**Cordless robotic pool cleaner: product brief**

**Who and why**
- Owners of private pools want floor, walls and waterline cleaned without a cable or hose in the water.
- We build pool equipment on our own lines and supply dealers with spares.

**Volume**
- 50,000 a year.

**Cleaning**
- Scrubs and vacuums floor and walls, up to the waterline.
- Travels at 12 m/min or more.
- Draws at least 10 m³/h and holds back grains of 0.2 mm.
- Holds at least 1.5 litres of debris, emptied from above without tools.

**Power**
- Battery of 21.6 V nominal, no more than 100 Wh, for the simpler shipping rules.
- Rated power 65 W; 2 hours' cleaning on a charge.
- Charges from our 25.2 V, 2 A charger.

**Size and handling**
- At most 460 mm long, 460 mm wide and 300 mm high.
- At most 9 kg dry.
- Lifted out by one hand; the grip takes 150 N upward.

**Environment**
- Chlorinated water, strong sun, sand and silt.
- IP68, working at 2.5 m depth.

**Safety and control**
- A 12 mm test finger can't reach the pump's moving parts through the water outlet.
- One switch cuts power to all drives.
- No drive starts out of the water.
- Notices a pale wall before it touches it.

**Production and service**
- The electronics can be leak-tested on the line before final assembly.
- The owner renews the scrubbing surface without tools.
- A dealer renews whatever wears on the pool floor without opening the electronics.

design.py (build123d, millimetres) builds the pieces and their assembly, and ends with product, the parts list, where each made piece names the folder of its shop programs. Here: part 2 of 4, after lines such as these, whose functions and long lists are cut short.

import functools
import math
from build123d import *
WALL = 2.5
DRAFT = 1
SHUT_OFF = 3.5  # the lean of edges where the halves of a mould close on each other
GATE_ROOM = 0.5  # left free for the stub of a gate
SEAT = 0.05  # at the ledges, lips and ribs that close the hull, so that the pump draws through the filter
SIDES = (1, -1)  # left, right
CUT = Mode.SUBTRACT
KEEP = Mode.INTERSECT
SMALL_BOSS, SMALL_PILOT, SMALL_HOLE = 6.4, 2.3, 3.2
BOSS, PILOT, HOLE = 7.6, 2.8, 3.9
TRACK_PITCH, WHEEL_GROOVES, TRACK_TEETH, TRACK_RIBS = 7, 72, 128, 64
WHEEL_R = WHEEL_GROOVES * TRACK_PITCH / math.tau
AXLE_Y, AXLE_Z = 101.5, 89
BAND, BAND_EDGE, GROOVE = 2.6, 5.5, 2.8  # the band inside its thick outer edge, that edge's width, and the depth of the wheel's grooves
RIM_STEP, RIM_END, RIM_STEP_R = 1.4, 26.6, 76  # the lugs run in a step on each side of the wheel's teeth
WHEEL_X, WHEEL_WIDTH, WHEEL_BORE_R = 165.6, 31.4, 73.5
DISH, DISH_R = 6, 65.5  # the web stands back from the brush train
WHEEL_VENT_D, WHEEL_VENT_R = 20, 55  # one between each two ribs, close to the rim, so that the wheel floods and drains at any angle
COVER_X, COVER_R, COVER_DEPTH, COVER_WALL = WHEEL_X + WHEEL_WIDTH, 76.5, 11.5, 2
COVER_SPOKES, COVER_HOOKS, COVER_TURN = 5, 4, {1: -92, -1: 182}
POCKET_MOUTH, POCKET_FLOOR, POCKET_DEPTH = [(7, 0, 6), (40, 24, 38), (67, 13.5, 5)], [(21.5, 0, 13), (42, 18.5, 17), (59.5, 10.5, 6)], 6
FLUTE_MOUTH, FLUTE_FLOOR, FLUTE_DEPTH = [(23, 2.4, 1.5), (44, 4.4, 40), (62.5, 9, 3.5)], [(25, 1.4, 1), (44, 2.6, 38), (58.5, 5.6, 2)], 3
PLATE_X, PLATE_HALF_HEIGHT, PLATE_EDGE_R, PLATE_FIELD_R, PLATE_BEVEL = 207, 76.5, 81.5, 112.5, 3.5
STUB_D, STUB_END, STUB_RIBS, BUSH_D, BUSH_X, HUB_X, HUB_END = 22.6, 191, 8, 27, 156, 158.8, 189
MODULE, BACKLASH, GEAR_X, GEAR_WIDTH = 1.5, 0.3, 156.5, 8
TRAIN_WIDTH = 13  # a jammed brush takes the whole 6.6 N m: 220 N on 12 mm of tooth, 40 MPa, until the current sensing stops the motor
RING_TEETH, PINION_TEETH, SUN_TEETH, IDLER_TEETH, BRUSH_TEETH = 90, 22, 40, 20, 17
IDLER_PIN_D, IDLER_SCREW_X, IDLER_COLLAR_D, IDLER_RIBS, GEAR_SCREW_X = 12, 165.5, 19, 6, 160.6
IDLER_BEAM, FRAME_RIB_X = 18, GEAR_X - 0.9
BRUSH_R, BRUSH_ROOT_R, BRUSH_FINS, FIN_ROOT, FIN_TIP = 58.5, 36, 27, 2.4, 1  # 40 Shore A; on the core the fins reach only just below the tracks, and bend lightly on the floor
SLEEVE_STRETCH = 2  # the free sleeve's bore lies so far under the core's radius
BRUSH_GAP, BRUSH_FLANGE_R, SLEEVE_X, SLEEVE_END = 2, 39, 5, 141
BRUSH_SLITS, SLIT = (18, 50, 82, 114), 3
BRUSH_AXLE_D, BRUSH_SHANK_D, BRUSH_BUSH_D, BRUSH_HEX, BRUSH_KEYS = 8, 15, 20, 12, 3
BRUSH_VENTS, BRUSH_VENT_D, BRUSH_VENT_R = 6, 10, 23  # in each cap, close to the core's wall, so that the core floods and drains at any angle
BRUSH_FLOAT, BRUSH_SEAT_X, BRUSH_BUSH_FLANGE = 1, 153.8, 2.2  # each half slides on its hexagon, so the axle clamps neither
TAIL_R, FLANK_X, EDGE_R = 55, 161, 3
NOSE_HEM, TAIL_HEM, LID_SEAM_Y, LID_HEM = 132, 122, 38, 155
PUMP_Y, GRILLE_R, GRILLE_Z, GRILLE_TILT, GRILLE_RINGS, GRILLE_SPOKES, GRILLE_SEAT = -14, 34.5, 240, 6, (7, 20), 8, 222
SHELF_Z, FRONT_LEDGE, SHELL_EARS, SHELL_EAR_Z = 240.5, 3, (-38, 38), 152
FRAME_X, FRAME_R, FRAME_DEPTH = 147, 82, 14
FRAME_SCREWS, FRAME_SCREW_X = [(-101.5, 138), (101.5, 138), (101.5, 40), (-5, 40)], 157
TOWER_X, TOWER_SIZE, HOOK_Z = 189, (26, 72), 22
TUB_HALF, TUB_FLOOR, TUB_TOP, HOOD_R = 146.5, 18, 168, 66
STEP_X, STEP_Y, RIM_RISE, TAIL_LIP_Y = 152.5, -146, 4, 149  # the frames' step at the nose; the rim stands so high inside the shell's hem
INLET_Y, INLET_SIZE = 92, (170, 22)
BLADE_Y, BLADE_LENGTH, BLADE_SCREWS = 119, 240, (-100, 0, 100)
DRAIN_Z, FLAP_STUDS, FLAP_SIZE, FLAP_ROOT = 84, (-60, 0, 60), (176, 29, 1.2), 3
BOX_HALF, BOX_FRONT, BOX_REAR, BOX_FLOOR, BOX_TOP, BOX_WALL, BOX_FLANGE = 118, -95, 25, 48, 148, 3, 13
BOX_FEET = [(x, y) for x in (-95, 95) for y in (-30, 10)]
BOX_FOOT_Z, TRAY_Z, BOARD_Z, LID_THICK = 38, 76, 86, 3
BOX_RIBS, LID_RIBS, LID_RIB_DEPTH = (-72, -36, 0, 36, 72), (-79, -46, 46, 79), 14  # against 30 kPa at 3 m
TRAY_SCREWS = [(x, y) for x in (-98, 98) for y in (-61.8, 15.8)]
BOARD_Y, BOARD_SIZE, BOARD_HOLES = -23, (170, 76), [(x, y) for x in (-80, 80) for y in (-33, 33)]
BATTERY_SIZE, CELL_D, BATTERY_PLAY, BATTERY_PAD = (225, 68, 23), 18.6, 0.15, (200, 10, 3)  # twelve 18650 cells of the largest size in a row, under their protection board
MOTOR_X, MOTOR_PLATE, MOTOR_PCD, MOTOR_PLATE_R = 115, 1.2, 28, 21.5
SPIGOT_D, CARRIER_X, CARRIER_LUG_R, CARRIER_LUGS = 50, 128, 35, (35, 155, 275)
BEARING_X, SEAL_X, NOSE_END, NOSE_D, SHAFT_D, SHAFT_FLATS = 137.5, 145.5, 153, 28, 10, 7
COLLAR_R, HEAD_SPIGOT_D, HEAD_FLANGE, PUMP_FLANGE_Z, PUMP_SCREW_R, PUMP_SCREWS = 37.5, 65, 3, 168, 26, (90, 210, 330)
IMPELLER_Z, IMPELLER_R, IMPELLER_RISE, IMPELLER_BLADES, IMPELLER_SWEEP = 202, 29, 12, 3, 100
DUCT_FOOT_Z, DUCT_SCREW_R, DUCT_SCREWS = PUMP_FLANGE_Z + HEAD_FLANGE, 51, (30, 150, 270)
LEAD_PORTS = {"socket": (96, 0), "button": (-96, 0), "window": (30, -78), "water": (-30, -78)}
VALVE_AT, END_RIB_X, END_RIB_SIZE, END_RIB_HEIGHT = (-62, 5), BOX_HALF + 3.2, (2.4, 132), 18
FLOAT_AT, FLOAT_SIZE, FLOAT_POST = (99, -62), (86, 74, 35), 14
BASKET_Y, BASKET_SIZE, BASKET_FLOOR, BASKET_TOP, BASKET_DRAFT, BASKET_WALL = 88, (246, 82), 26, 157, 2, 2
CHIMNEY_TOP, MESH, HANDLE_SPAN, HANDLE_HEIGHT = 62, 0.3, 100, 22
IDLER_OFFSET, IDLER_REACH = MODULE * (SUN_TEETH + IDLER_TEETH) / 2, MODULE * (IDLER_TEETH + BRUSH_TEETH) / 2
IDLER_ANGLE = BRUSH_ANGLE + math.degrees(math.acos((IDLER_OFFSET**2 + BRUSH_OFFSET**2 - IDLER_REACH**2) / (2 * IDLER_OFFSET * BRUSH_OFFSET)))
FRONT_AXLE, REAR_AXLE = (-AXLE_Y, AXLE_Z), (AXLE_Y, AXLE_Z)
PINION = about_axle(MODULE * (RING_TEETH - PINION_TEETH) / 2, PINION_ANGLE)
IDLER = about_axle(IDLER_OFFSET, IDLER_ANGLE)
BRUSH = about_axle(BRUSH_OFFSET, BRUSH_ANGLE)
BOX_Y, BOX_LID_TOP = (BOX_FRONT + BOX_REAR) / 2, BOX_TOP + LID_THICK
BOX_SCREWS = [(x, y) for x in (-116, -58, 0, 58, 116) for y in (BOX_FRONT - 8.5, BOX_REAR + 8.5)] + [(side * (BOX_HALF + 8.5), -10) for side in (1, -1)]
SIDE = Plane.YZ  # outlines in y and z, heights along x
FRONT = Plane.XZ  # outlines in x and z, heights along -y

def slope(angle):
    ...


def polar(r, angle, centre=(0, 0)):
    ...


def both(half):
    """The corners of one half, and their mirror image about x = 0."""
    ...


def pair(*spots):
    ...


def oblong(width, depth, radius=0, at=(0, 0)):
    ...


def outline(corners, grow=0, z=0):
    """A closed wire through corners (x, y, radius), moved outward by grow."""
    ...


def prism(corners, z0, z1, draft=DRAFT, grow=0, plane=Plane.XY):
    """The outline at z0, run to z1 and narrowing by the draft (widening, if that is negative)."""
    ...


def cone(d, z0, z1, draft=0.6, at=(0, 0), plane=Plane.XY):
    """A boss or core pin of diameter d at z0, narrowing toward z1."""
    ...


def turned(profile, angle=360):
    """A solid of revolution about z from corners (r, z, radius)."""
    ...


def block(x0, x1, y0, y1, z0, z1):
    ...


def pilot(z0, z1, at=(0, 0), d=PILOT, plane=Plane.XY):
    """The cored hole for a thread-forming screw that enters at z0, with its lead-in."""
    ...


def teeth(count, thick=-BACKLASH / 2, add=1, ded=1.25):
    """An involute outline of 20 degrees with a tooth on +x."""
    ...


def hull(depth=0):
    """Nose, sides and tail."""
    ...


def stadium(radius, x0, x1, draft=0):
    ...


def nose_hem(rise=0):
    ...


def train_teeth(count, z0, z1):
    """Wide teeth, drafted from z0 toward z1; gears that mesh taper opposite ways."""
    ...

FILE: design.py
def make_wheel():
    step = 360 / WHEEL_GROOVES
    rim = [polar(WHEEL_R - drop, step * (k + part)) for k in range(WHEEL_GROOVES) for part, drop in ((-0.32, GROOVE), (-0.25, 0), (0.25, 0), (0.32, GROOVE))]
    hub_from, hub_to, hub_bore = HUB_X - WHEEL_X, HUB_END - WHEEL_X, BUSH_D + 0.4
    with BuildPart() as wheel:
        add([prism(rim, RIM_STEP, RIM_END, 0.5), cone(2 * RIM_STEP_R, 0, RIM_STEP, 0), cone(2 * RIM_STEP_R, RIM_END, WHEEL_WIDTH, 0.5)])
        # a dished web with ribs; the bore ends in a bead for the cover's hooks
        add(turned([(0, DISH + WALL), (DISH_R + WALL - 0.2, DISH + WALL), (DISH_R + WALL, WALL), (WHEEL_BORE_R - 0.3, WALL), (WHEEL_BORE_R, WHEEL_WIDTH - 2), (WHEEL_BORE_R - 0.5, WHEEL_WIDTH - 2),
                    (WHEEL_BORE_R - 0.5, WHEEL_WIDTH - 1), (WHEEL_BORE_R, WHEEL_WIDTH), (0, WHEEL_WIDTH)]), mode=CUT)
        with PolarLocations(0, 2 * COVER_SPOKES, 90 / COVER_SPOKES):
            add(prism(oblong(WHEEL_BORE_R - 14.5, 1.9, at=(WHEEL_BORE_R / 2 + 7.75, 0)), 1, 21, 0.5))
        add(cone(2 * DISH_R, 0, DISH, DRAFT), mode=CUT)
        # ring gear and sun gear on the inner face, hub and drain holes
        with BuildSketch():
            Circle(MODULE * RING_TEETH / 2 + 4)
            add(teeth(RING_TEETH, BACKLASH / 2, 1.25, 1), mode=CUT)
        extrude(amount=-GEAR_WIDTH)
        add(train_teeth(SUN_TEETH, DISH, -GEAR_WIDTH) - cone(MODULE * SUN_TEETH - 9, DISH, -GEAR_WIDTH, -0.5))
        add([cone(hub_bore + 5, DISH, hub_to, 0.5), cone(hub_bore + 5, DISH, hub_from, 0.5)])
        with BuildSketch(Plane.XY.offset(DISH)):
            with PolarLocations(WHEEL_VENT_R, 2 * COVER_SPOKES):
                Circle(WHEEL_VENT_D / 2)
        extrude(amount=WALL, mode=CUT)
        add([cone(hub_bore, hub_from, hub_to, 0.5), cone(hub_bore + 1.2, hub_from, hub_from + 0.8, 45)], mode=CUT)
    return wheel.part


def cover_form(depth=0):
    """The cover's face with its five pockets and five flutes, at a depth under the surface."""
    def leaf(half, z, tilt=0):
        corners = [*half, *[(x, -y, r) for x, y, r in reversed(half) if y]]
        return Pos(half[0][0], 0, z) * Rot(0, tilt, 0) * Pos(-half[0][0], 0) * outline(corners, 0.7 * depth)

    top = COVER_DEPTH + 0.2 - 0.7 * depth
    pocket = Solid.make_loft([leaf(POCKET_MOUTH, top), leaf(POCKET_FLOOR, COVER_DEPTH - POCKET_DEPTH - depth)], ruled=True)
    flute = Solid.make_loft([leaf(FLUTE_MOUTH, top), leaf(FLUTE_FLOOR, COVER_DEPTH - 0.3 - depth, math.degrees(math.atan(FLUTE_DEPTH / 36)))], ruled=True)
    dome = turned([(0, -depth), (COVER_R - depth, -depth), (COVER_R - 0.3 - depth, COVER_DEPTH - depth, 8 - depth), (0, COVER_DEPTH - depth)])
    turns = [360 * k / COVER_SPOKES for k in range(COVER_SPOKES)]
    return dome.cut(*[Rot(0, 0, a) * pocket for a in turns]).cut(*[Rot(0, 0, a + 180 / COVER_SPOKES) * flute for a in turns])


def make_wheel_cover():
    r = WHEEL_BORE_R - 0.1
    hook = [(r - 2.1, COVER_DEPTH - 2), (r - 1.8, -5.5), (r - 0.8, -5.5), (r, -3.3), (r, -2.1), (r - 0.5, -2.1), (r - 0.5, -0.8), (r - 0.1, 0), (r + 0.05, COVER_DEPTH - 4)]
    with BuildPart() as cover:
        add(cover_form() - cover_form(COVER_WALL))
        with PolarLocations(0, COVER_HOOKS):
            add(Rot(0, 0, -10) * turned(hook, 20) & prism(oblong(200, 16), COVER_DEPTH, -6, DRAFT))
    return cover.part


def plate_form(depth=0):
    """A waisted plate that bevels off toward both wheels."""
    def bevel(y):
        reach = (PLATE_FIELD_R - PLATE_EDGE_R) / PLATE_BEVEL
        return Pos(y, 0) * turned([(0, -20), (PLATE_EDGE_R + depth - 0.3, -20), (PLATE_EDGE_R + depth, -PLATE_BEVEL - depth), (PLATE_EDGE_R + depth + 0.1, 2), (0, 2)])

    def slant(y):
        return cone(2 * (PLATE_FIELD_R - 9), -PLATE_BEVEL - depth, 0.5 - depth, -math.degrees(math.atan(9 / PLATE_BEVEL)), (y, 0)).fuse(cone(2 * PLATE_FIELD_R, 0.5 - depth, 3, 0, (y, 0)))

    body = prism(oblong(140, 2 * PLATE_HALF_HEIGHT), -10 - depth, -depth, DRAFT, grow=-depth)
    centre = PLATE_FIELD_R + 14
    return body.cut(bevel(AXLE_Y), bevel(-AXLE_Y)).cut(slant(centre), slant(-centre))


def make_side_plate():
    seat = TOWER_X - PLATE_X
    with BuildPart() as plate:
        add(plate_form() - plate_form(2))
        # ribs that stand on the side frame's tower, and two hooks
        add([prism(oblong(1.6, 110, at=(x, 0)), -1, seat, 0.5) for x in (-9.5, 9.5)])
        add([prism(oblong(1.6, 8, at=(x, y)), seat + 1, seat - 5, 0.5) for x in (-9.5, 9.5) for y in (-TOWER_SIZE[1] / 2 - 4.2, TOWER_SIZE[1] / 2 + 4.2)])
        for side in (1, -1):
            hook = [(HOOK_Z - 1.5, -1), (HOOK_Z - 1.25, seat - 7), (HOOK_Z - 0.4, seat - 7), (HOOK_Z + 0.8, seat - 3.4), (HOOK_Z + 0.8, seat - WALL - 0.1), (HOOK_Z, seat - WALL - 0.1),
                    (HOOK_Z, seat + 0.3), (HOOK_Z + 0.85, seat + 0.4), (HOOK_Z + 1.05, -1)]
            add(prism([(side * y, z) for y, z in hook], -6, 6, 0, plane=SIDE) & prism(oblong(11, 99), 0, -30, 0.5))
    return plate.part


def make_wheel_bush():
    """The wheel turns on it; its notches sit on keys of the side frame."""
    length = HUB_END + 0.3 - BUSH_X
    with BuildPart() as bush:
        add([cone(BUSH_D + 0.05, 0, length, 0.5), cone(BUSH_D + 9, 0, WALL, 0)])
        chamfer(bush.edges().sort_by(Axis.Z)[-1], 0.5)
        add(cone(STUB_D + 0.2, 0, length, 0.5), mode=CUT)
        with BuildSketch():
            with Locations((0, BUSH_D / 2 + 4), (0, -BUSH_D / 2 - 4)):
                Rectangle(4.4, 6)  # notches against turning
        extrude(amount=WALL, mode=CUT)
    return bush.part


def make_retainer():
    """Keeps wheel and bush on the stub."""
    recess_r, sunk = STUB_D / 2 - 0.25, STUB_END - HUB_END - 0.4
    with BuildPart() as retainer:
        with BuildSketch(Plane.XZ):
            Polygon((2.3, 0), (recess_r, 0), (recess_r + 0.3, -sunk), (17, -sunk), (17, 0.8), (13, WALL), (2.3, WALL), align=None)
        revolve(axis=Axis.Z)
    return retainer.part


def make_pinion():
    """Sits on the flats of the drive shaft and turns the ring gear."""
    with BuildPart() as pinion:
        extrude(teeth(PINION_TEETH), GEAR_WIDTH)
        add(cone(MODULE * PINION_TEETH - 8.4, GEAR_WIDTH, 3, DRAFT), mode=CUT)
        add([cone(SHAFT_D + 5, 2, GEAR_SCREW_X - GEAR_X, 0), cone(SHAFT_D + 5, 0, NOSE_END + 0.5 - GEAR_X, 0.5)])
        with BuildSketch(Plane.XY.offset(-4)):
            Circle(SHAFT_D / 2 + 0.05)
            Rectangle(SHAFT_FLATS + 0.1, 20, mode=KEEP)
        extrude(amount=10, mode=CUT)
    return pinion.part


def make_idler_gear():
    """Runs between the sun gear and the brush gear."""
    with BuildPart() as idler:
        add(train_teeth(IDLER_TEETH, 0, TRAIN_WIDTH))
        add(cone(MODULE * IDLER_TEETH - 9, TRAIN_WIDTH, 4, DRAFT), mode=CUT)
        add(cone(IDLER_PIN_D + 4.4, 3, IDLER_SCREW_X - GEAR_X - 0.3, 0.5))
        add(cone(IDLER_PIN_D + 0.3, 0, TRAIN_WIDTH, 0.5), mode=CUT)
    return idler.part


CAP_FLANGE, HEX_DEPTH = SLEEVE_X - BRUSH_GAP, 9


def hexagon(across):
    return [polar(across / math.sqrt(3), 60 * k) for k in range(6)]


GEAR_POCKET_D, GEAR_POCKET_Z = 13.4, GEAR_SCREW_X - GEAR_X - 0.4


def make_brush_gear():
    """Its shank runs in the side frame and ends in a hexagon for the brush."""
    shoulder = SLEEVE_END + CAP_FLANGE + BRUSH_FLOAT - GEAR_X
    with BuildPart() as gear:
        add([train_teeth(BRUSH_TEETH, TRAIN_WIDTH, 0), cone(BRUSH_SHANK_D, 0, shoulder, 0.5)])
        add(prism(hexagon(BRUSH_HEX), shoulder, shoulder - HEX_DEPTH, 0.5))
        add([cone(GEAR_POCKET_D, TRAIN_WIDTH, GEAR_POCKET_Z, DRAFT), cone(BRUSH_AXLE_D + 0.2, GEAR_WIDTH, shoulder - HEX_DEPTH, -0.5)], mode=CUT)
    return gear.part


def make_brush_bush():
    """The outer bearing of a brush half. Its flange lies between the side frame and the gear, on two keys."""
    length, r, o = BRUSH_SEAT_X - FRAME_X + 1.5, BRUSH_SHANK_D / 2 + 0.2, BRUSH_BUSH_D / 2
    with BuildPart() as bush:
        with BuildSketch(Plane.XZ):
            Polygon((r, BRUSH_BUSH_FLANGE), (r - 0.1, -length), (o - 0.6, -length), (o - 0.1, 0.6 - length), (o, 0), (o + 2, 0), (o + 2, BRUSH_BUSH_FLANGE), align=None)
        revolve(axis=Axis.Z)
        with BuildSketch():
            with GridLocations(0, BRUSH_BUSH_D + 4.4, 1, 2):
                Rectangle(3.3, 4)
        extrude(amount=BRUSH_BUSH_FLANGE, mode=CUT)
    return bush.part


CORE_R, CORE_HALF, CORE_DRAFT = BRUSH_ROOT_R - 3, (SLEEVE_END - SLEEVE_X) / 2, 0.8
CHANNEL_NECK, CHANNEL_R, CHANNEL_SIZE, CORE_RIBS = 6, 27.2, (4.4, 9.6), (60, 300)  # the T-slot for the sleeve's two edges lies on -x


def core_outside(radius=CORE_R, gate_room=0):
    """The brush core's barrel with its keys; it tapers from the middle to both ends. The key that takes the gate is lower than its keyway."""
    halves = [cone(2 * radius, 0, side * CORE_HALF, CORE_DRAFT) for side in (1, -1)]
    keys = [Rot(0, 0, 360 * k / BRUSH_KEYS) * prism(oblong(3.6, 3.6, at=(CORE_R - 0.3 - (0 if k else gate_room), 0)), 0, side * CORE_HALF, CORE_DRAFT) for k in range(BRUSH_KEYS) for side in (1, -1)]
    return halves[0].fuse(halves[1], *keys)


def make_brush_core():
    """A keyed barrel with a web in the middle and a T-slot along it."""
    with BuildPart() as core:
        add(core_outside(gate_room=GATE_ROOM))
        for side in (1, -1):
            add(cone(2 * CORE_R - 7, side * WALL / 2, side * CORE_HALF, -CORE_DRAFT), mode=CUT)
            add([Rot(0, 0, a) * prism(oblong(6.4, 3.4, at=(CORE_R - 4.7, 0)), 0, side * CORE_HALF, CORE_DRAFT) for a in CORE_RIBS])  # ribs that drive the end caps
            channel = oblong(*CHANNEL_SIZE, at=(-CHANNEL_R, 0))
            add(prism(channel, 0, side * CORE_HALF, 0.5, 2.9) & cone(2 * CORE_R - 1, 0, side * CORE_HALF, CORE_DRAFT))
            add([prism(slot, 0, side * CORE_HALF, -0.5) for slot in (channel, oblong(8, CHANNEL_NECK, at=(-CORE_R + 1, 0)))], mode=CUT)
        with BuildSketch():
            Circle(BRUSH_AXLE_D / 2 + 1)
            with PolarLocations(17, BRUSH_KEYS):
                Circle(7)
        extrude(amount=WALL, both=True, mode=CUT)
    return core.part


def make_brush_cap():
    spigot = 2 * (CORE_R - 3.5 + (CORE_HALF - WALL / 2) * slope(CORE_DRAFT)) - 0.15
    with BuildPart() as cap:
        add(cone(2 * BRUSH_FLANGE_R, 0, CAP_FLANGE, 0))
        # spigot with slots for the core's ribs, hub and hexagon socket
        add(cone(spigot, 0, -10, CORE_DRAFT) - cone(spigot - 4, 0, -10, -DRAFT))
        add([Rot(0, 0, a) * prism(oblong(10, 1.8, at=(CORE_R - 3, 0)), 0, -10, -1.2) for a in CORE_RIBS], mode=CUT)
        add(prism(oblong(10, CHANNEL_SIZE[1] + 5.2, at=(3 - CORE_R, 0)), 0, -10, -1.2), mode=CUT)
        add(cone(BRUSH_HEX + 7, 0, -10, DRAFT))
        add([prism(hexagon(BRUSH_HEX + 0.2), CAP_FLANGE, CAP_FLANGE - HEX_DEPTH, 0.5), cone(BRUSH_AXLE_D + 0.25, 0, -10, -0.5)], mode=CUT)
        add([cone(BRUSH_VENT_D, -1, CAP_FLANGE, 0, polar(BRUSH_VENT_R, 360 * (k + 0.5) / BRUSH_VENTS)) for k in range(BRUSH_VENTS)], mode=CUT)
    return cap.part


def make_brush_sleeve():
    """Wraps round the core; its barbed edges are pushed into the T-slot, so it is changed in place, without a tool."""
    middle, neck, under = (SLEEVE_X + SLEEVE_END) / 2, CHANNEL_NECK / 2 - 0.1, CHANNEL_R + CHANNEL_SIZE[0] / 2 - SLEEVE_STRETCH + 0.6
    barb = [(-BRUSH_ROOT_R + 1, neck), (-under, neck), (-under, neck + 1.7), (1 - under, neck + 1.7), (3.8 - under, neck - 0.6)]
    with BuildPart() as sleeve:
        with BuildSketch():
            Circle(BRUSH_ROOT_R)
            with PolarLocations(0, BRUSH_FINS):
                Polygon((BRUSH_ROOT_R - 1, -FIN_ROOT / 2), (BRUSH_R, -FIN_TIP / 2), (BRUSH_R, FIN_TIP / 2), (BRUSH_ROOT_R - 1, FIN_ROOT / 2), align=None)
        extrude(amount=CORE_HALF, both=True)
        with BuildSketch(*[Plane.XY.offset(x - middle) for x in BRUSH_SLITS]):
            Circle(BRUSH_R + 1)
            Circle(BRUSH_ROOT_R + 3, mode=CUT)
        extrude(amount=SLIT / 2, both=True, mode=CUT)
        add(core_outside(CORE_R - SLEEVE_STRETCH), mode=CUT)  # drawn free: it is stretched onto the core
        with BuildSketch():
            Polygon(*barb, *[(x, -y) for x, y in reversed(barb)], align=None)
        extrude(amount=CORE_HALF, both=True)
        add(block(-BRUSH_R, 0, -0.6, 0.6, -CORE_HALF, CORE_HALF), mode=CUT)
    return sleeve.part


def make_brush_spacer():
    """The ring on the through axle between the brush halves."""
    with BuildPart() as spacer:
        with BuildSketch():
            Circle(7.5)
            Circle(BRUSH_AXLE_D / 2 + 0.15, mode=CUT)
        extrude(amount=BRUSH_GAP - 0.1, both=True)
    return spacer.part


def make_brush_axle():
    """Tapped M4 at both ends."""
    with BuildPart() as axle:
        Cylinder(BRUSH_AXLE_D / 2, 2 * GEAR_SCREW_X)
        chamfer(axle.edges().filter_by(GeomType.CIRCLE), 0.5)
        for side in (1, -1):
            add(tapped_hole(side * GEAR_SCREW_X, -side), mode=CUT)
    return axle.part


TAP_DEPTH, TAP_DRILL, TAP_DRILL_DEPTH = 9, 3.3, 11


def tapped_hole(z, way):
    """M4, with the tap drill's point."""
    return turned([(r, z + way * deep) for r, deep in ((0, 0), (2, 0), (2, TAP_DEPTH), (TAP_DRILL / 2, TAP_DEPTH), (TAP_DRILL / 2, TAP_DRILL_DEPTH), (0, TAP_DRILL_DEPTH + 0.6))])


def frame_form(depth=0):
    """A tray round both wheels; it steps outward where the shell's nose comes down."""
    end = FRAME_X + FRAME_DEPTH
    step = prism([(-200, 122), (STEP_Y, 122, 3), (STEP_Y, 190), (-200, 190)], FRAME_X - 1, STEP_X + depth, 3, grow=depth, plane=SIDE)
    tray = stadium(FRAME_R - depth, end + depth, FRAME_X + depth, DRAFT)
    return (tray.fillet(depth / 2, tray.faces().sort_by(Axis.X)[0].edges()) if depth else tray) - step


def idler_beam(depth=0):
    """Ties the idler's collar to the front stub, so that the pin stays upright when the brush jams. It is hollow between their walls."""
    along = Plane((0, *FRONT_AXLE), (0, *polar(1, IDLER_ANGLE)), (1, 0, 0))
    beam = prism(oblong(IDLER_OFFSET, IDLER_BEAM, at=(IDLER_OFFSET / 2, 0)), FRAME_X, FRAME_RIB_X - depth, DRAFT, -depth, along)
    return beam.cut(*[cone(d - 2 * (WALL - depth), FRAME_X, GEAR_X, -DRAFT, at, SIDE) for d, at in ((STUB_D, FRONT_AXLE), (IDLER_COLLAR_D, IDLER))])

def make_side_frame(side):
    """Carries the axle stubs and gears of one side. Only its rim shows."""
    inner, rib_top, brush_room = FRAME_X + WALL, FRAME_RIB_X, cone(25.2, BRUSH_SEAT_X, BUSH_X + 1, 0, BRUSH, SIDE)
    with BuildPart() as frame:
        add(frame_form() - frame_form(WALL))
        for axle in (FRONT_AXLE, REAR_AXLE):
            # ribs brace the stub against the track's pull, and seat the bush
            at_axle = Plane((0, *axle), (0, 1, 0), (1, 0, 0))
            fall = at_axle * turned([(0, inner - 1), (92, inner - 1), (92, rib_top), (22, rib_top), (20, BUSH_X), (0, BUSH_X)])
            for k in range(STUB_RIBS):
                rib = at_axle * (Rot(0, 0, 360 * k / STUB_RIBS) * prism(oblong(79, 2, at=(49.5, 0)), inner - 0.5, BUSH_X + 1, 0.5))
                add((rib & fall & frame_form(WALL / 2)) - brush_room)
            add(cone(STUB_D, inner, STUB_END, 0.5, axle, SIDE))
            add(cone(STUB_D - 5.6, FRAME_X, STUB_END - 3, 0.5, axle, SIDE), mode=CUT)
            add(cone(9, STUB_END - 1, STUB_END - 16, 0.6, axle, SIDE))
            add(pilot(STUB_END, STUB_END - 16, axle, 3.4, SIDE), mode=CUT)
            add([prism(oblong(4.1, 3.6, at=(axle[0], axle[1] + up * (BUSH_D / 2 + 3.2))), inner, BUSH_X + 2.2, 0.5, plane=SIDE) for up in (1, -1)])
        # the idler's pin stands on a hollow, ribbed collar
        at_idler = Plane((0, *IDLER), (0, *polar(1, IDLER_ANGLE)), (1, 0, 0))
        add([cone(IDLER_COLLAR_D, inner, GEAR_X - 0.3, DRAFT, IDLER, SIDE), cone(IDLER_PIN_D, GEAR_X - 0.3, IDLER_SCREW_X, 0.5, IDLER, SIDE)])
        add([at_idler * (Rot(0, 0, 360 * k / IDLER_RIBS) * prism(oblong(28, 2, at=(22, 0)), inner - 0.5, rib_top, 0.5)) & frame_form(WALL / 2) for k in range(IDLER_RIBS)])
        add(idler_beam())
        add([brush_room, idler_beam(WALL), cone(IDLER_COLLAR_D - 6, FRAME_X, GEAR_X - 3.8, DRAFT, IDLER, SIDE), *pilot(IDLER_SCREW_X, FRAME_X, IDLER, 3.4, SIDE)], mode=CUT)
        # collars for the brush bush and the motor carrier
        add([cone(25.6, inner, BRUSH_SEAT_X, DRAFT, BRUSH, SIDE), cone(NOSE_D + 5.8, inner, NOSE_END, DRAFT, PINION, SIDE)])
        add([prism(oblong(3, 1.6, at=(BRUSH[0], BRUSH[1] + up * 11.2)), BRUSH_SEAT_X, BRUSH_SEAT_X + 1.8, 0, plane=SIDE) for up in (1, -1)])  # keys
        add([cone(BRUSH_BUSH_D + 0.25, FRAME_X, BRUSH_SEAT_X, 0.5, BRUSH, SIDE), cone(NOSE_D + 0.35, FRAME_X, NOSE_END, 0.5, PINION, SIDE), cone(NOSE_D + 1.7, FRAME_X, FRAME_X + 1, 45, PINION, SIDE)], mode=CUT)
        # cups over the chassis's bosses
        add([cone(BOSS + 5.6, inner, FRAME_SCREW_X + WALL, DRAFT, at, SIDE) for at in FRAME_SCREWS])
        add([cone(BOSS + 0.8, FRAME_X, FRAME_SCREW_X, DRAFT, at, SIDE) for at in FRAME_SCREWS], mode=CUT)
        add([cone(HOLE, FRAME_X, FRAME_SCREW_X + 3, 0, at, SIDE) for at in FRAME_SCREWS], mode=CUT)
        # bosses and notches for the shell's ears
        for y in SHELL_EARS:
            add(cone(BOSS + 0.2, inner, FLANK_X - WALL + 0.15, 0.6, (y, SHELL_EAR_Z), SIDE))
            add(pilot(FLANK_X - WALL + 0.15, FRAME_X, (y, SHELL_EAR_Z), plane=SIDE), mode=CUT)
            add(prism(oblong(18.6, 12, at=(y, AXLE_Z + FRAME_R)), FLANK_X - WALL - 0.2, FLANK_X + 2, -DRAFT, plane=SIDE), mode=CUT)
        # the tower that the side plate hooks into
        tower = oblong(*TOWER_SIZE, 4, (0, AXLE_Z))
        add(prism(tower, TOWER_X, inner, -DRAFT, plane=SIDE))
        add(prism(tower, TOWER_X - WALL, FRAME_X, -DRAFT, -WALL, SIDE), mode=CUT)
        add([prism(oblong(12, 4.4, at=(0, AXLE_Z + up * (HOOK_Z - 2.1))), TOWER_X - 3, TOWER_X, 0, plane=SIDE) for up in (1, -1)], mode=CUT)
        # stiffening ribs
        add([prism(oblong(2 * AXLE_Y - 50, 1.8, at=(0, AXLE_Z + up * 45)), inner, rib_top - 0.4, plane=SIDE) for up in (1, -0.85)])
        # a bead bears on the chassis's wall all along its rim, and round the motor's notch
        add(((tub_top(3.5) - tub_top(0.5)) & block(TUB_HALF - 2, FRAME_X + 1, STEP_Y + 0.1, TAIL_LIP_Y - 0.1, 0, 200)) - tub_form(-SEAT))
        if side < 0:
            mirror(about=Plane.YZ, mode=Mode.REPLACE)
    return frame.part


def make_left_frame():
    return make_side_frame(1)


def make_right_frame():
    return make_side_frame(-1)



TUB_PLAN, TUB_DRAFT = [(TUB_HALF, -171.8, 10), (TUB_HALF, 156.8, 4), (132, 167.5, 40)], 0.6
TUB_BOTTOM = [(-190, 121.3), (-75, 119, HOOD_R), (-73.5, 44, 12), (-35, TUB_FLOOR, 20), (140, TUB_FLOOR, 20), (190, 72), (190, 200), (-190, 200)]
COLLAR_TOP = 34


def tub_form(depth=0):
    return prism(both(TUB_PLAN), TUB_TOP + 10, 0, TUB_DRAFT, 0.1 - depth) & prism(TUB_BOTTOM, -200, 200, 0, -depth, SIDE)


def tub_top(grow=0):
    """What is cut away above the walls, with a notch for the noses of both motor carriers."""
    y, z, r = *PINION, NOSE_D / 2 + 0.4
    flare = (TUB_TOP - z + r) * slope(SHUT_OFF)
    edge = [(-200, NOSE_HEM + 10), (STEP_Y + 2, NOSE_HEM + 10), (-120, TUB_TOP), (y - r - flare, TUB_TOP), (y - r, z - r - 0.6, r - 1), (y + r, z - r - 0.6, r - 1), (y + r + flare, TUB_TOP),
            (105, TUB_TOP), (TAIL_LIP_Y - 4, TAIL_HEM + RIM_RISE), (200, TAIL_HEM + RIM_RISE), (200, 300), (-200, 300)]
    return prism(edge, -300, 300, 0, grow, SIDE)


def over_lips(rise):
    """What lies so far above the shell's hem, at the nose and at the tail."""
    return [block(-200, 200, -200, STEP_Y - 0.4, 100, 200) - nose_hem(rise), block(-200, 200, TAIL_LIP_Y, 200, TAIL_HEM + rise, 200)]


def inlet(grow, z0=TUB_FLOOR, z1=COLLAR_TOP):
    return prism(oblong(*INLET_SIZE, 8, (0, INLET_Y)), z0, z1, DRAFT, grow)


def foot_cups(grow=0):
    return [cone(9.5 + 2 * grow, BOX_FOOT_Z - WALL + grow, TUB_FLOOR - 1, -DRAFT, at) for at in BOX_FEET]


def make_chassis():
    with BuildPart() as tub:
        add(tub_form() - tub_form(WALL))
        add([tub_top(), over_lips(RIM_RISE)[0]], mode=CUT)
        # at the nose and the tail the rim turns out into a lip that meets the shell and the frames
        for low, high, reach in zip(over_lips(RIM_RISE - WALL), over_lips(RIM_RISE), (STEP_X, FRAME_X)):
            add(((low - high) & block(0.1 - reach, reach - 0.1, -200, 200, 100, 200) & hull(WALL + 0.1)) - tub_form(WALL / 2))
        # bosses for the side frames
        for side in SIDES:
            add([cone(BOSS + 0.2, side * FRAME_SCREW_X, side * (TUB_HALF - 4), -0.6, at, SIDE) - tub_form(WALL / 2) for at in FRAME_SCREWS])
            add([hole for at in FRAME_SCREWS for hole in pilot(side * FRAME_SCREW_X, side * (FRAME_SCREW_X - 11.5), at, plane=SIDE)], mode=CUT)
        # seats for the sealed box, rests for the basket, and floor ribs
        add([cup & tub_form(WALL / 2) for cup in foot_cups(WALL)])
        add([cone(SMALL_BOSS + 0.2, TUB_FLOOR + 1, BASKET_FLOOR, at=(x, BLADE_Y)) for x in BLADE_SCREWS])
        add([prism(oblong(1.8, 90, at=(x, 20)), TUB_FLOOR + 1, BASKET_FLOOR) for x in (-110, -60, 0, 60, 110)])
        add(inlet(2.2, TUB_FLOOR + 1))
        add([inlet(0, TUB_FLOOR - 1), inlet(1.5, TUB_FLOOR - 1, TUB_FLOOR) + prism(oblong(*INLET_SIZE, 8, (0, INLET_Y)), TUB_FLOOR, TUB_FLOOR + 2, 45, 1.5)], mode=CUT)
        add(foot_cups(), mode=CUT)
        add([cone(HOLE, BOX_FOOT_Z - 4, BOX_FOOT_Z, 0, at) for at in BOX_FEET], mode=CUT)
        add([hole for x in BLADE_SCREWS for hole in pilot(TUB_FLOOR, BASKET_FLOOR - 1.4, (x, BLADE_Y), SMALL_PILOT)], mode=CUT)
        # drain grid in the tail, and holes for its flap
        add([prism(oblong(8, 16, 2, (x, DRAIN_Z - 14)), -170, -160, DRAFT, plane=FRONT) for x in range(-78, 79, 12)], mode=CUT)
        add([cone(3, -170, -160, 0, (x, DRAIN_Z), FRONT) for x in FLAP_STUDS], mode=CUT)
    return tub.part


def make_flap():
    """A one-way flap; it hangs on three studs and bends along them."""
    length, width, thick = FLAP_SIZE
    with BuildPart() as flap:
        with BuildSketch():
            with Locations((0, width / 2 - 4)):
                RectangleRounded(length, width, 3)
        extrude(amount=thick)
        with Locations(*[(x, 0) for x in FLAP_STUDS]):
            add(turned([(0, 0), (1.45, 0), (1.45, -WALL - 0.05), (2.1, -WALL - 0.05), (1, -6), (0, -6)]))
    return flap.part


def make_blade():
    """Hangs behind the suction mouth; only its tip shows."""
    with BuildPart() as blade:
        with BuildSketch(SIDE):
            Polygon((-6, 0), (-6, -WALL), (7, -WALL), (9.6, 0.5 - TUB_FLOOR), (10.6, 0.5 - TUB_FLOOR), (9.6, 0), align=None)
        extrude(amount=BLADE_LENGTH / 2, both=True)
        with Locations(*[(x, 0) for x in BLADE_SCREWS]):
            Cylinder(SMALL_HOLE / 2, 3 * WALL, mode=CUT)
    return blade.part


STRIP_SIZE = (BLADE_LENGTH - 10, 11, 1)


def make_blade_strip():
    with BuildPart() as strip:
        with BuildSketch():
            RectangleRounded(*STRIP_SIZE[:2], 2)
            with Locations(*[(x, 0) for x in BLADE_SCREWS]):
                Circle(SMALL_HOLE / 2, mode=CUT)
        extrude(amount=STRIP_SIZE[2])
    return strip.part


BOX_PLAN = oblong(2 * BOX_HALF, BOX_REAR - BOX_FRONT, 7, (0, BOX_Y))
BOX_CHIN = [(-104, 127), (-69.8, 74.3, 6), (-69.2, 40), (40, 40), (40, 170), (-104, 170)]  # clears the brush hood
GROOVE_OFFSET, GROOVE_WIDTH, GROOVE_DEPTH, GASKET_D = 1.5, 3.8, 2.2, 2.8
LUGS = [polar(CARRIER_LUG_R, a, PINION) for a in CARRIER_LUGS]


def box_form(depth=0):
    return prism(BOX_PLAN, BOX_TOP, BOX_FLOOR + depth, 0.6, -depth) & prism(BOX_CHIN, -200, 200, 0, -depth, SIDE)


def band(corners, inner, outer, z0, z1, draft=0):
    return prism(corners, z0, z1, draft, outer) - prism(corners, z0, z1, -draft, inner)


def make_motor_box():
    with BuildPart() as box:
        add([box_form(), prism(BOX_PLAN, BOX_TOP, BOX_TOP - 4, DRAFT, BOX_FLANGE), prism(BOX_PLAN, BOX_TOP - 4, BOX_TOP - 4.4, 88, BOX_FLANGE - 0.5)])
        add([cone(BOSS, BOX_TOP - 3, BOX_TOP - 13, at=at) for at in BOX_SCREWS])
        add([cone(BOSS + 0.2, BOX_FLOOR + 1, BOX_FOOT_Z, at=at) for at in BOX_FEET])
        for side in SIDES:
            add(cone(SPIGOT_D + 9, side * CARRIER_X, side * (BOX_HALF - 4), -0.6, PINION, SIDE))
            add([cone(BOSS, side * CARRIER_X, side * (BOX_HALF - 4), -0.6, at, SIDE) for at in LUGS])
            add([prism(oblong(5, 3, at=(CARRIER_LUG_R - 4.5, 0)), side * CARRIER_X, side * (BOX_HALF - 4), -0.6, plane=Plane((0, *PINION), (0, *polar(1, a)), (1, 0, 0))) for a in CARRIER_LUGS])
        add(box_form(BOX_WALL), mode=CUT)
        # ports for the motor carriers, each with a gland for its O-ring (50 x 2.5, squeezed 20%)
        for side in SIDES:
            add([cone(SPIGOT_D + 0.5, side * CARRIER_X, side * (BOX_HALF - 6), 0.5, PINION, SIDE), cone(SPIGOT_D + 4, side * CARRIER_X, side * (CARRIER_X - 3.3), 0, PINION, SIDE),
                 cone(SPIGOT_D + 5, side * CARRIER_X, side * (CARRIER_X - 0.6), 40, PINION, SIDE)], mode=CUT)
            add([hole for at in LUGS for hole in pilot(side * CARRIER_X, side * (CARRIER_X - 11), at, plane=SIDE)], mode=CUT)
        add(band(BOX_PLAN, GROOVE_OFFSET - GROOVE_WIDTH / 2, GROOVE_OFFSET + GROOVE_WIDTH / 2, BOX_TOP, BOX_TOP - GROOVE_DEPTH), mode=CUT)
        add([hole for at in BOX_SCREWS for hole in pilot(BOX_TOP, BOX_TOP - 11.5, at)], mode=CUT)
        add([hole for at in BOX_FEET for hole in pilot(BOX_FOOT_Z, BOX_FOOT_Z + 12, at)], mode=CUT)
        # ribs under the floor; six ribs fence the battery in; posts for the board tray
        keel = prism([(-68, BOX_FLOOR + 1), (-52, BOX_FLOOR - 9), (10, BOX_FLOOR - 9), (23, BOX_FLOOR + 1)], -99, 99, 0, plane=SIDE)
        add([prism(oblong(2.2, 120, at=(x, BOARD_Y)), BOX_FLOOR + 1, BOX_FLOOR - 10, 0.6) & keel for x in BOX_RIBS])
        add([prism(oblong(160, 1.8, at=(0, BOARD_Y + side * (BATTERY_SIZE[1] / 2 + BATTERY_PLAY + 0.9))), BOX_FLOOR + 1, BOX_FLOOR + 15, 0.5) for side in SIDES])
        add([prism(oblong(3, 2, at=(x, BOARD_Y + y)), BOX_FLOOR + 1, BOX_FLOOR + 20, 0.5) for x, in pair((BATTERY_SIZE[0] / 2 + BATTERY_PLAY + 1.4,)) for y in (-20, 20)])
        add([cone(SMALL_BOSS, TRAY_Z, BOX_FLOOR + 1, -0.6, at) for at in TRAY_SCREWS])
        add([hole for at in TRAY_SCREWS for hole in pilot(TRAY_Z, BOX_FLOOR + 4, at, SMALL_PILOT)], mode=CUT)
    return box.part


def make_box_gasket():
    """A round cord of 50 Shore A, drawn free: the lid squeezes it from 2.8 to 2.2."""
    with BuildPart() as gasket:
        with BuildLine() as cord:
            add(Pos(0, -BOX_Y) * outline(BOX_PLAN, GROOVE_OFFSET, GASKET_D / 2))
        with BuildSketch(Plane(cord.wire() @ 0, x_dir=(0, 0, 1), z_dir=cord.wire() % 0)):
            Circle(GASKET_D / 2)
        sweep(path=cord.wire())
    return gasket.part


PUMP = (0, PUMP_Y)
PUMP_HOLES, DUCT_POSTS = [polar(PUMP_SCREW_R, a) for a in PUMP_SCREWS], [polar(DUCT_SCREW_R, a, PUMP) for a in DUCT_SCREWS]
LID_PORTS = [*LEAD_PORTS.values(), VALVE_AT]


def make_box_lid():
    with BuildPart() as lid:
        add([prism(BOX_PLAN, BOX_TOP, BOX_LID_TOP, DRAFT, BOX_FLANGE), cone(2 * COLLAR_R, PUMP_FLANGE_Z, BOX_TOP + 1, -0.6, PUMP)])
        add(band(BOX_PLAN, -BOX_WALL - 2.3, -BOX_WALL - 0.3, BOX_TOP, BOX_TOP - 4, 3))  # pilot lip
        # ribs span the lid from wall to wall
        add([prism(oblong(2.4, 112, at=(x, BOX_Y)), BOX_TOP, BOX_TOP - LID_RIB_DEPTH, 0.6) for x in LID_RIBS])
        add([prism(oblong(2.4, 42, at=(0, BOX_Y - 35)), BOX_TOP, BOX_TOP - LID_RIB_DEPTH, 0.6), prism(oblong(2 * LID_RIBS[-1], 2.4, at=(0, -55)), BOX_TOP, BOX_TOP - LID_RIB_DEPTH + 0.5, 0.6)])
        add([prism(oblong(*END_RIB_SIZE, at=(side * END_RIB_X, BOX_Y)), BOX_TOP + 1, BOX_LID_TOP + END_RIB_HEIGHT) for side in SIDES])  # press the gasket where the ports leave no room for screws
        # the collar pilots the pump head, and has a gland for its O-ring (65 x 2.5, squeezed 20%)
        r, top = HEAD_SPIGOT_D / 2, PUMP_FLANGE_Z
        add(Pos(*PUMP) * turned([(0, BOX_TOP - LID_RIB_DEPTH), (r + 1.9, BOX_TOP - LID_RIB_DEPTH), (r + 1.5, top - 6.5), (r + 0.15, top - 6.3), (r + 0.15, top - 3.3), (r + 2, top - 3.3),
                                 (r + 2, top - 0.6), (r + 2.5, top), (0, top)]), mode=CUT)
        # posts for the pump head and the floats
        add([cone(BOSS, PUMP_FLANGE_Z, BOX_TOP + 1, -0.6, at) for at in DUCT_POSTS] + [cone(BOSS, BOX_LID_TOP + FLOAT_POST, BOX_TOP + 1, -0.6, at) for at in pair(FLOAT_AT)])
        add([hole for at in DUCT_POSTS for hole in pilot(PUMP_FLANGE_Z, BOX_LID_TOP, at)], mode=CUT)
        add([hole for at in pair(FLOAT_AT) for hole in pilot(BOX_LID_TOP + FLOAT_POST, BOX_LID_TOP, at)], mode=CUT)
        with BuildSketch(Plane.XY.offset(BOX_TOP)):
            with Locations(*BOX_SCREWS):
                Circle(HOLE / 2)
            with Locations(*LID_PORTS):
                Circle(6.1)  # M12 sockets and the relief valve
        extrude(amount=LID_THICK, mode=CUT)
    return lid.part


HEAD_BORE, HEAD_BORE_DEPTH, HEAD_SPIGOT, HEAD_TAP, HEAD_DRILL, DUCT_FLANGE_R = 16, 17, 6, 7, (2.5, 9), DUCT_SCREW_R + 4.5
HEAD_STOCK, HEAD_PARTING, HEAD_DRAFT, HEAD_ROUND, HEAD_FILLET = 1, 1, 5, 1.5, 2
HEAD_MOUTH = (16.1, 2.6)  # takes the motor's pilot with the coat on, and leads the seals in
HEAD_SEAT_D, HEAD_LIP_D, HEAD_BOSS_R, HEAD_TOP, HEAD_ARM, HEAD_ARM_Z = 60, 7, 11.3, HEAD_BORE_DEPTH + 2, 9.6, HEAD_DRILL[1] + 2.5


def head_forging():
    """A three-cornered plate with a ring under it, and on it the seal boss with three arms for the motor's screws."""
    plan = [(*polar(2 * COLLAR_R, a), 2 * COLLAR_R - DUCT_FLANGE_R - HEAD_STOCK) for a in DUCT_SCREWS]
    inner, outer, end = HEAD_SEAT_D / 2 - HEAD_STOCK, HEAD_SPIGOT_D / 2 + HEAD_STOCK, -HEAD_SPIGOT - HEAD_STOCK
    half, hub, lean = HEAD_ARM / 2, HEAD_BOSS_R + 5.2, slope(HEAD_DRAFT)
    arm = [(hub, -half, 4), (PUMP_SCREW_R + half, -half, half - 0.3), (PUMP_SCREW_R + half, half, half - 0.3), (hub, half, 4), (*polar(hub + 5.5, 60), 14)]
    with BuildPart() as head:
        add([prism(plan, HEAD_PARTING, z, HEAD_DRAFT) for z in (HEAD_FLANGE, -HEAD_STOCK)])
        fillet(head.edges().group_by(Axis.Z)[-1] + head.edges().group_by(Axis.Z)[0], HEAD_ROUND)
        add(prism([(*tuple(Vector(x, y).rotate(Axis.Z, a))[:2], r) for a in PUMP_SCREWS for x, y, r in arm], HEAD_FLANGE, HEAD_ARM_Z, HEAD_DRAFT))
        fillet(head.edges().group_by(Axis.Z)[-1], HEAD_ROUND)
        fillet(head.faces().filter_by_position(Axis.Z, HEAD_FLANGE - 0.01, HEAD_FLANGE + 0.01)[0].inner_wires()[0].edges(), HEAD_FILLET)
        root = HEAD_BOSS_R + (HEAD_TOP - HEAD_ARM_Z) * lean
        add(turned([(0, HEAD_ARM_Z), (root, HEAD_ARM_Z), (HEAD_BOSS_R, HEAD_TOP, HEAD_ROUND), (0, HEAD_TOP)]))
        add(turned([(inner - HEAD_SPIGOT * lean, -HEAD_STOCK), (inner, end, HEAD_ROUND), (outer, end, HEAD_ROUND), (outer + HEAD_SPIGOT * lean, -HEAD_STOCK)]))
        circles = head.edges().filter_by(lambda edge: edge.is_closed)
        fillet([edge for edge in circles if round(edge.center().Z, 2) in (HEAD_ARM_Z, -HEAD_STOCK)], HEAD_FILLET)
    return head.part


def make_pump_head():
    """Hard anodised after turning. It stands in the pump's inflow, and takes the motor's 13 W from its flange. One bore holds the motor's pilot and two seals with grease between them; a lip keeps silt off the upper one."""
    (drill, deep), r, seat, bore = HEAD_DRILL, HEAD_SPIGOT_D / 2, HEAD_SEAT_D / 2, HEAD_BORE / 2
    mouth, step, forging = HEAD_MOUTH[0] / 2, HEAD_MOUTH[1], head_forging()
    with BuildPart() as head:
        add(forging)
        with BuildSketch(Plane.XZ):
            Polygon((HEAD_LIP_D / 2, HEAD_TOP + 1), (HEAD_LIP_D / 2, HEAD_BORE_DEPTH), (bore, HEAD_BORE_DEPTH), (bore, step + 0.3), (mouth, step), (mouth, 0.5), (mouth + 0.5, 0), (seat, 0),
                    (seat, -HEAD_SPIGOT), (r - 0.6, -HEAD_SPIGOT), (r, 1 - HEAD_SPIGOT), (r, 0), (DUCT_FLANGE_R, 0), (DUCT_FLANGE_R, HEAD_TOP + 1), align=None)
        revolve(axis=Axis.Z, mode=KEEP)
        add([cone(HOLE, 0, HEAD_FLANGE, 0, polar(DUCT_SCREW_R, a)) for a in DUCT_SCREWS], mode=CUT)
        with Locations(*PUMP_HOLES):
            add(turned([(0, 0), (1.5, 0), (1.5, HEAD_TAP), (drill / 2, HEAD_TAP), (drill / 2, deep), (0, deep + 0.7)]), mode=CUT)
    return head.part


def make_battery_pad():
    """Drawn free: the tray squeezes it from 3 to 2."""
    with BuildPart() as strip:
        with BuildSketch():
            RectangleRounded(*BATTERY_PAD[:2], 2)
        extrude(amount=BATTERY_PAD[2])
    return strip.part


def make_board_tray():
    """Holds the battery down on two pads, and carries the main board."""
    posts = [(x, y + BOARD_Y) for x, y in BOARD_HOLES]
    with BuildPart() as tray:
        with BuildSketch():
            with Locations((0, BOARD_Y)):
                RectangleRounded(208, 85, 3)
                with GridLocations(50, 0, 3, 1):
                    RectangleRounded(38, 42, 5, mode=CUT)
            with Locations(*TRAY_SCREWS):
                Circle(SMALL_HOLE / 2, mode=CUT)
        extrude(amount=2)
        add([cone(SMALL_BOSS, BOARD_Z - TRAY_Z, 1, -0.6, at) for at in posts])
        add([hole for at in posts for hole in pilot(BOARD_Z - TRAY_Z, 1.4, at, SMALL_PILOT)], mode=CUT)
    return tray.part


PLATE_SCREWS = [polar(MOTOR_PLATE_R, a) for a in (0, 120, 240)]
MOTOR_SCREWS = [polar(MOTOR_PCD / 2, a) for a in (45, 135, 225, 315)]
BEARING_SEAT_D, BEARING_WIDTH = 21.97, 6
MOTOR_PLATE_D, MOTOR_PILOT_D = 49.4, 22  # the gearhead's pilot and its four M3 on a 28 mm circle


def make_motor_plate():
    with BuildPart() as plate:
        with BuildSketch():
            Circle(MOTOR_PLATE_D / 2)
            Circle(MOTOR_PILOT_D / 2 + 0.05, mode=CUT)
            with Locations(*MOTOR_SCREWS, *PLATE_SCREWS):
                Circle(SMALL_HOLE / 2, mode=CUT)
        extrude(amount=MOTOR_PLATE)
    return plate.part


def make_motor_carrier():
    """Plugs into the sealed box; holds the gear motor, the bearing 6900 and the shaft seal 10 x 22 x 7."""
    back, bearing, seal, end = (x - CARRIER_X for x in (MOTOR_X + MOTOR_PLATE, BEARING_X, SEAL_X, NOSE_END))
    r, nose, seat = SPIGOT_D / 2, NOSE_D / 2, BEARING_SEAT_D / 2
    with BuildPart() as carrier:
        with BuildSketch(Plane.XZ):
            Polygon((r - 2.4, 0), (r - 2.2, back), (r - 0.7, back), (r - 0.1, back + 1), (r + 0.02, 0), (r + 4.5, 0), (r + 4.5, 3), (nose + 0.16, 3), (nose - 0.06, end - 0.6), (nose - 0.6, end),
                    (11.4, end), (10.975, end - 0.5), (10.975, seal), (9.5, seal), (9.5, bearing + BEARING_WIDTH), (seat, bearing + BEARING_WIDTH), (seat, bearing),
                    (11.3, bearing - 0.8), (11.4, 0), align=None)
        revolve(axis=Axis.Z)
        with BuildSketch():
            with PolarLocations(CARRIER_LUG_R - 3, len(CARRIER_LUGS)):
                SlotCenterToCenter(6, 9)
            with PolarLocations(CARRIER_LUG_R, len(CARRIER_LUGS)):
                Circle(HOLE / 2, mode=CUT)
        extrude(amount=3)
        add([cone(SMALL_BOSS - 0.3, back, 1, -0.6, at) for at in PLATE_SCREWS])
        add([hole for at in PLATE_SCREWS for hole in pilot(back, back + 10.5, at, SMALL_PILOT)], mode=CUT)
    return carrier.part


SHAFT_X, SHAFT_COLLAR_D, SHAFT_SHOULDER_D, SHAFT_SOCKET, SET_SCREW_Z = MOTOR_X + 4, 16, 12.5, (8.02, 17), 9
SHAFT_STEP, SHAFT_FLAT_FROM, SHAFT_LENGTH = BEARING_X - SHAFT_X, NOSE_END + 0.5 - SHAFT_X, GEAR_SCREW_X - SHAFT_X


def make_drive_shaft():
    r, collar, shoulder, bore, deep = SHAFT_D / 2, SHAFT_COLLAR_D / 2, SHAFT_SHOULDER_D / 2, SHAFT_SOCKET[0] / 2, SHAFT_SOCKET[1]
    with BuildPart() as shaft:
        with BuildSketch(Plane.XZ):
            Polygon((0, deep + 1.4), (bore, deep), (bore, 0.3), (bore + 0.3, 0), (collar, 0), (collar, SHAFT_STEP - 1), (shoulder, SHAFT_STEP - 1), (shoulder, SHAFT_STEP), (r, SHAFT_STEP),
                    (r, SHAFT_LENGTH - 0.6), (r - 0.6, SHAFT_LENGTH), (0, SHAFT_LENGTH), align=None)
        revolve(axis=Axis.Z)
        with BuildSketch(Plane.XY.offset(SHAFT_FLAT_FROM)):
            with Locations((SHAFT_FLATS, 0), (-SHAFT_FLATS, 0)):
                Rectangle(SHAFT_FLATS, 2 * SHAFT_D)
        extrude(amount=SHAFT_D, mode=CUT)
        add([tapped_hole(SHAFT_LENGTH, -1), cone(4, 0, collar + 1, 0, (0, SET_SCREW_Z), SIDE)], mode=CUT)
    return shaft.part


PUMP_SHAFT_D, PUMP_SHAFT_FLAT, PUMP_SHAFT_END, IMPELLER_HUB_D = 6, 5, IMPELLER_Z + 10, 14


def helicoid(r0, r1, low, high, lean=0):
    """A blade from r0 to r1; low and high are measured from its lower face. Its tip and ends lean outward toward the foot."""
    section = Plane.XZ.location * outline([(r0, low - high), (r1 + (high - low) * slope(lean), low - high), (r1, 0), (r0, 0)])
    return Solid.make_loft([Rot(0, 0, -IMPELLER_SWEEP * t) * Pos(0, 0, IMPELLER_RISE * t + high) * Rot(lean * (1 - 2 * t), 0, 0) * section for t in (k / 8 for k in range(9))])


def make_impeller():
    seat = PUMP_SHAFT_END - IMPELLER_Z
    with BuildPart() as impeller:
        add(turned([(0, -2), (IMPELLER_HUB_D / 2 + 0.1, -2), (IMPELLER_HUB_D / 2 - 0.1, IMPELLER_RISE + 3, 1), (0, IMPELLER_RISE + 3)]))
        with PolarLocations(0, IMPELLER_BLADES):
            add(helicoid(IMPELLER_HUB_D / 2 - 1, IMPELLER_R, 0, 2.2))
            add(helicoid(IMPELLER_HUB_D / 2 - 1, IMPELLER_HUB_D, -16, 1, SHUT_OFF) & cone(IMPELLER_HUB_D + 0.9, IMPELLER_RISE + 2, -2, 0.8))  # under a blade the hub's draft runs the other way
        with BuildSketch(Plane.XY.offset(-2)):
            Circle(PUMP_SHAFT_D / 2 + 0.11)
            with Locations((PUMP_SHAFT_FLAT + 0.11, 0)):
                Rectangle(PUMP_SHAFT_D, 2 * PUMP_SHAFT_D, mode=CUT)
        extrude(amount=seat + 2, taper=0.5, mode=CUT)
        add([cone(3.3, seat, seat + 3, 0), cone(7, IMPELLER_RISE + 3, seat + WALL, DRAFT)], mode=CUT)
    return impeller.part


DUCT_HEIGHT, DUCT_THROAT, DUCT_WINDOWS, DUCT_LINTEL, DUCT_LIP = GRILLE_SEAT - 1 - DUCT_FOOT_Z, 28, 6, 23, (1.8, 2.2, 12)  # lip: thickness, depth and angle


def duct_form(depth=0):
    r = IMPELLER_R + 3 - depth
    return turned([(0, -depth), (r + 15.5 + 0.3 * depth, -depth), (r + 0.3, DUCT_THROAT - 0.2 * depth, 12 + depth), (r, DUCT_HEIGHT + depth), (0, DUCT_HEIGHT + depth)])


def duct_window():
    corners = [(*polar(34.5, -21), 1.5), (*polar(49, -23), 2.5), (*polar(49, 0), 20), (*polar(49, 23), 2.5), (*polar(34.5, 21), 1.5), (*polar(34.8, 0), 20)]
    return prism(corners, DUCT_THROAT, 0, SHUT_OFF, 0.5)


def duct_lintel():
    """Squares off the wall's edge over a window."""
    return Rot(0, 0, -21) * turned([(30, 10), (34.8, 10), (34.6, DUCT_LINTEL), (30, DUCT_LINTEL)], 42)


def make_duct():
    with BuildPart() as duct:
        add([duct_form(), cone(2 * DUCT_FLANGE_R, 0, WALL, 0)])
        add(duct_form(2.2), mode=CUT)
        with PolarLocations(0, DUCT_WINDOWS):
            add([duct_window(), duct_lintel()], mode=CUT)
        # three lips centre it on the turned corners of the pump head
        (thick, depth, angle), r = DUCT_LIP, DUCT_FLANGE_R + 0.1
        with PolarLocations(0, len(DUCT_SCREWS), DUCT_SCREWS[0] - angle / 2):
            add(turned([(r - 1, 0), (r, 0), (r + 0.05, -depth), (r + thick, -depth), (r + thick, WALL), (r - 1, WALL)], angle))
        add([cone(HOLE, 0, WALL, 0, polar(DUCT_SCREW_R, a)) for a in DUCT_SCREWS], mode=CUT)
    return duct.part


DUCT_SEAL = (2 * IMPELLER_R + 6.4, 82, 10, 7)  # inside, outside, free and fitted thickness


def make_duct_seal():
    """Soft foam round the duct's mouth, drawn free: the deck's collar presses into it."""
    inside, outside, thick, _ = DUCT_SEAL
    with BuildPart() as seal:
        with BuildSketch():
            Circle(outside / 2)
            Circle(inside / 2, mode=CUT)
        extrude(amount=thick)
    return seal.part


def float_groove(grow=0):
    return prism(oblong(END_RIB_SIZE[0] + 0.6, END_RIB_SIZE[1], at=(END_RIB_X - FLOAT_AT[0], 0)), END_RIB_HEIGHT + 0.5 + grow, 0, -SHUT_OFF, grow)


def make_float():
    """Closed-cell foam; its groove sits on the box lid's end rib."""
    width, depth, height = FLOAT_SIZE
    with BuildPart() as foam:
        with BuildSketch():
            RectangleRounded(width, depth, 8)
        extrude(amount=height, taper=2)
        fillet(foam.edges().group_by(Axis.Z)[-1], 4)
        add([cone(BOSS + 0.6, 0, FLOAT_POST + 1, 0.6), cone(14, FLOAT_POST, height, -2), float_groove()], mode=CUT)
    return foam.part


BASKET_PLAN = oblong(*BASKET_SIZE, 8, (0, BASKET_Y))
BASKET_RIM, FLAP_Y = 3, INLET_Y - 10
BASKET_ROWS, BASKET_COLUMNS, BASKET_PANE, BASKET_END_PANE = (64, 122), (-81, -27, 27, 81), (48, 52), 48


def basket_form(depth=0):
    return prism(BASKET_PLAN, BASKET_TOP, BASKET_FLOOR + depth, BASKET_DRAFT, -depth)


def chimney(depth=0):
    return inlet(5 - depth, BASKET_FLOOR, CHIMNEY_TOP - 1.25 * depth)


def make_basket():
    """A frame moulded onto its four cloths."""
    cloths = basket_cloths()
    with BuildPart() as basket:
        add([basket_form(), prism(BASKET_PLAN, BASKET_TOP, BASKET_TOP - BASKET_WALL, 0, BASKET_RIM)])
        add(basket_form(BASKET_WALL), mode=CUT)
        for side in SIDES:
            rim_x, rim_y = side * BASKET_SIZE[0] / 2, -BASKET_Y + side * BASKET_SIZE[1] / 2
            add([prism(oblong(*BASKET_PANE, 3, (x, z)), rim_y, rim_y - side * 9, plane=FRONT) for x in BASKET_COLUMNS for z in BASKET_ROWS], mode=CUT)
            add([prism(oblong(BASKET_END_PANE, BASKET_PANE[1], 3, (BASKET_Y, z)), rim_x, rim_x - side * 9, plane=SIDE) for z in BASKET_ROWS], mode=CUT)
        add(cloths, mode=CUT)
        # the chimney stands over the inlet, and carries the flap
        add([chimney(), inlet(11.5, BASKET_FLOOR + 1, BASKET_FLOOR + 3)])
        add(chimney(BASKET_WALL), mode=CUT)
        with BuildSketch(Plane.XY.offset(CHIMNEY_TOP)):
            with Locations((0, FLAP_Y + 13.5)):
                RectangleRounded(INLET_SIZE[0] - 6, 17, 6)
            with Locations(*[(x, FLAP_Y) for x in FLAP_STUDS]):
                Circle(1.5)
        extrude(amount=-WALL, mode=CUT)
    return basket.part


def handle_form():
    return prism(both([(HANDLE_SPAN / 2 + 2, 1), (HANDLE_SPAN / 2, HANDLE_HEIGHT, 8)]), -9, 9, 0, 0, FRONT) & prism(oblong(200, 10.2), 0, HANDLE_HEIGHT)


def handle_way(grow=0, reach=6):
    """The way for the fingers; it widens toward +y."""
    return prism(both([(HANDLE_SPAN / 2 - 1, -5), (HANDLE_SPAN / 2 - 3, HANDLE_HEIGHT - 3, 5)]), 5.2, -reach, -DRAFT, grow, FRONT)


COVER_EDGE, CATCH_WIDTH, CATCH_RISE, CATCH_LEG, CATCH_GAP = BASKET_SIZE[0] / 2 + BASKET_RIM, 15, 16, 2, 2.4
CATCH_BARB, BARB_WIDTH, BARB_Y, BARB_Z = 1.2, 5, 10.5, -BASKET_WALL - 0.1


def barb_notches(grow=0):
    """The mould reaches the barbs through them."""
    return [prism(oblong(2 * CATCH_GAP - 0.4, BARB_WIDTH + 0.6, at=(x + math.copysign(0.2, x), y)), BARB_Z - grow, WALL + 1, -SHUT_OFF, grow) for x, y in pair((COVER_EDGE, BARB_Y), (COVER_EDGE, -BARB_Y))]


def cover_crown():
    """The plate falls away from the handle, as draft for the handle's slide."""
    return prism([(-99, -9), (99, -9), (99, WALL - 0.54), (-5.2, WALL + 0.5), (-99, WALL - 0.44)], -200, 200, 0, plane=SIDE)
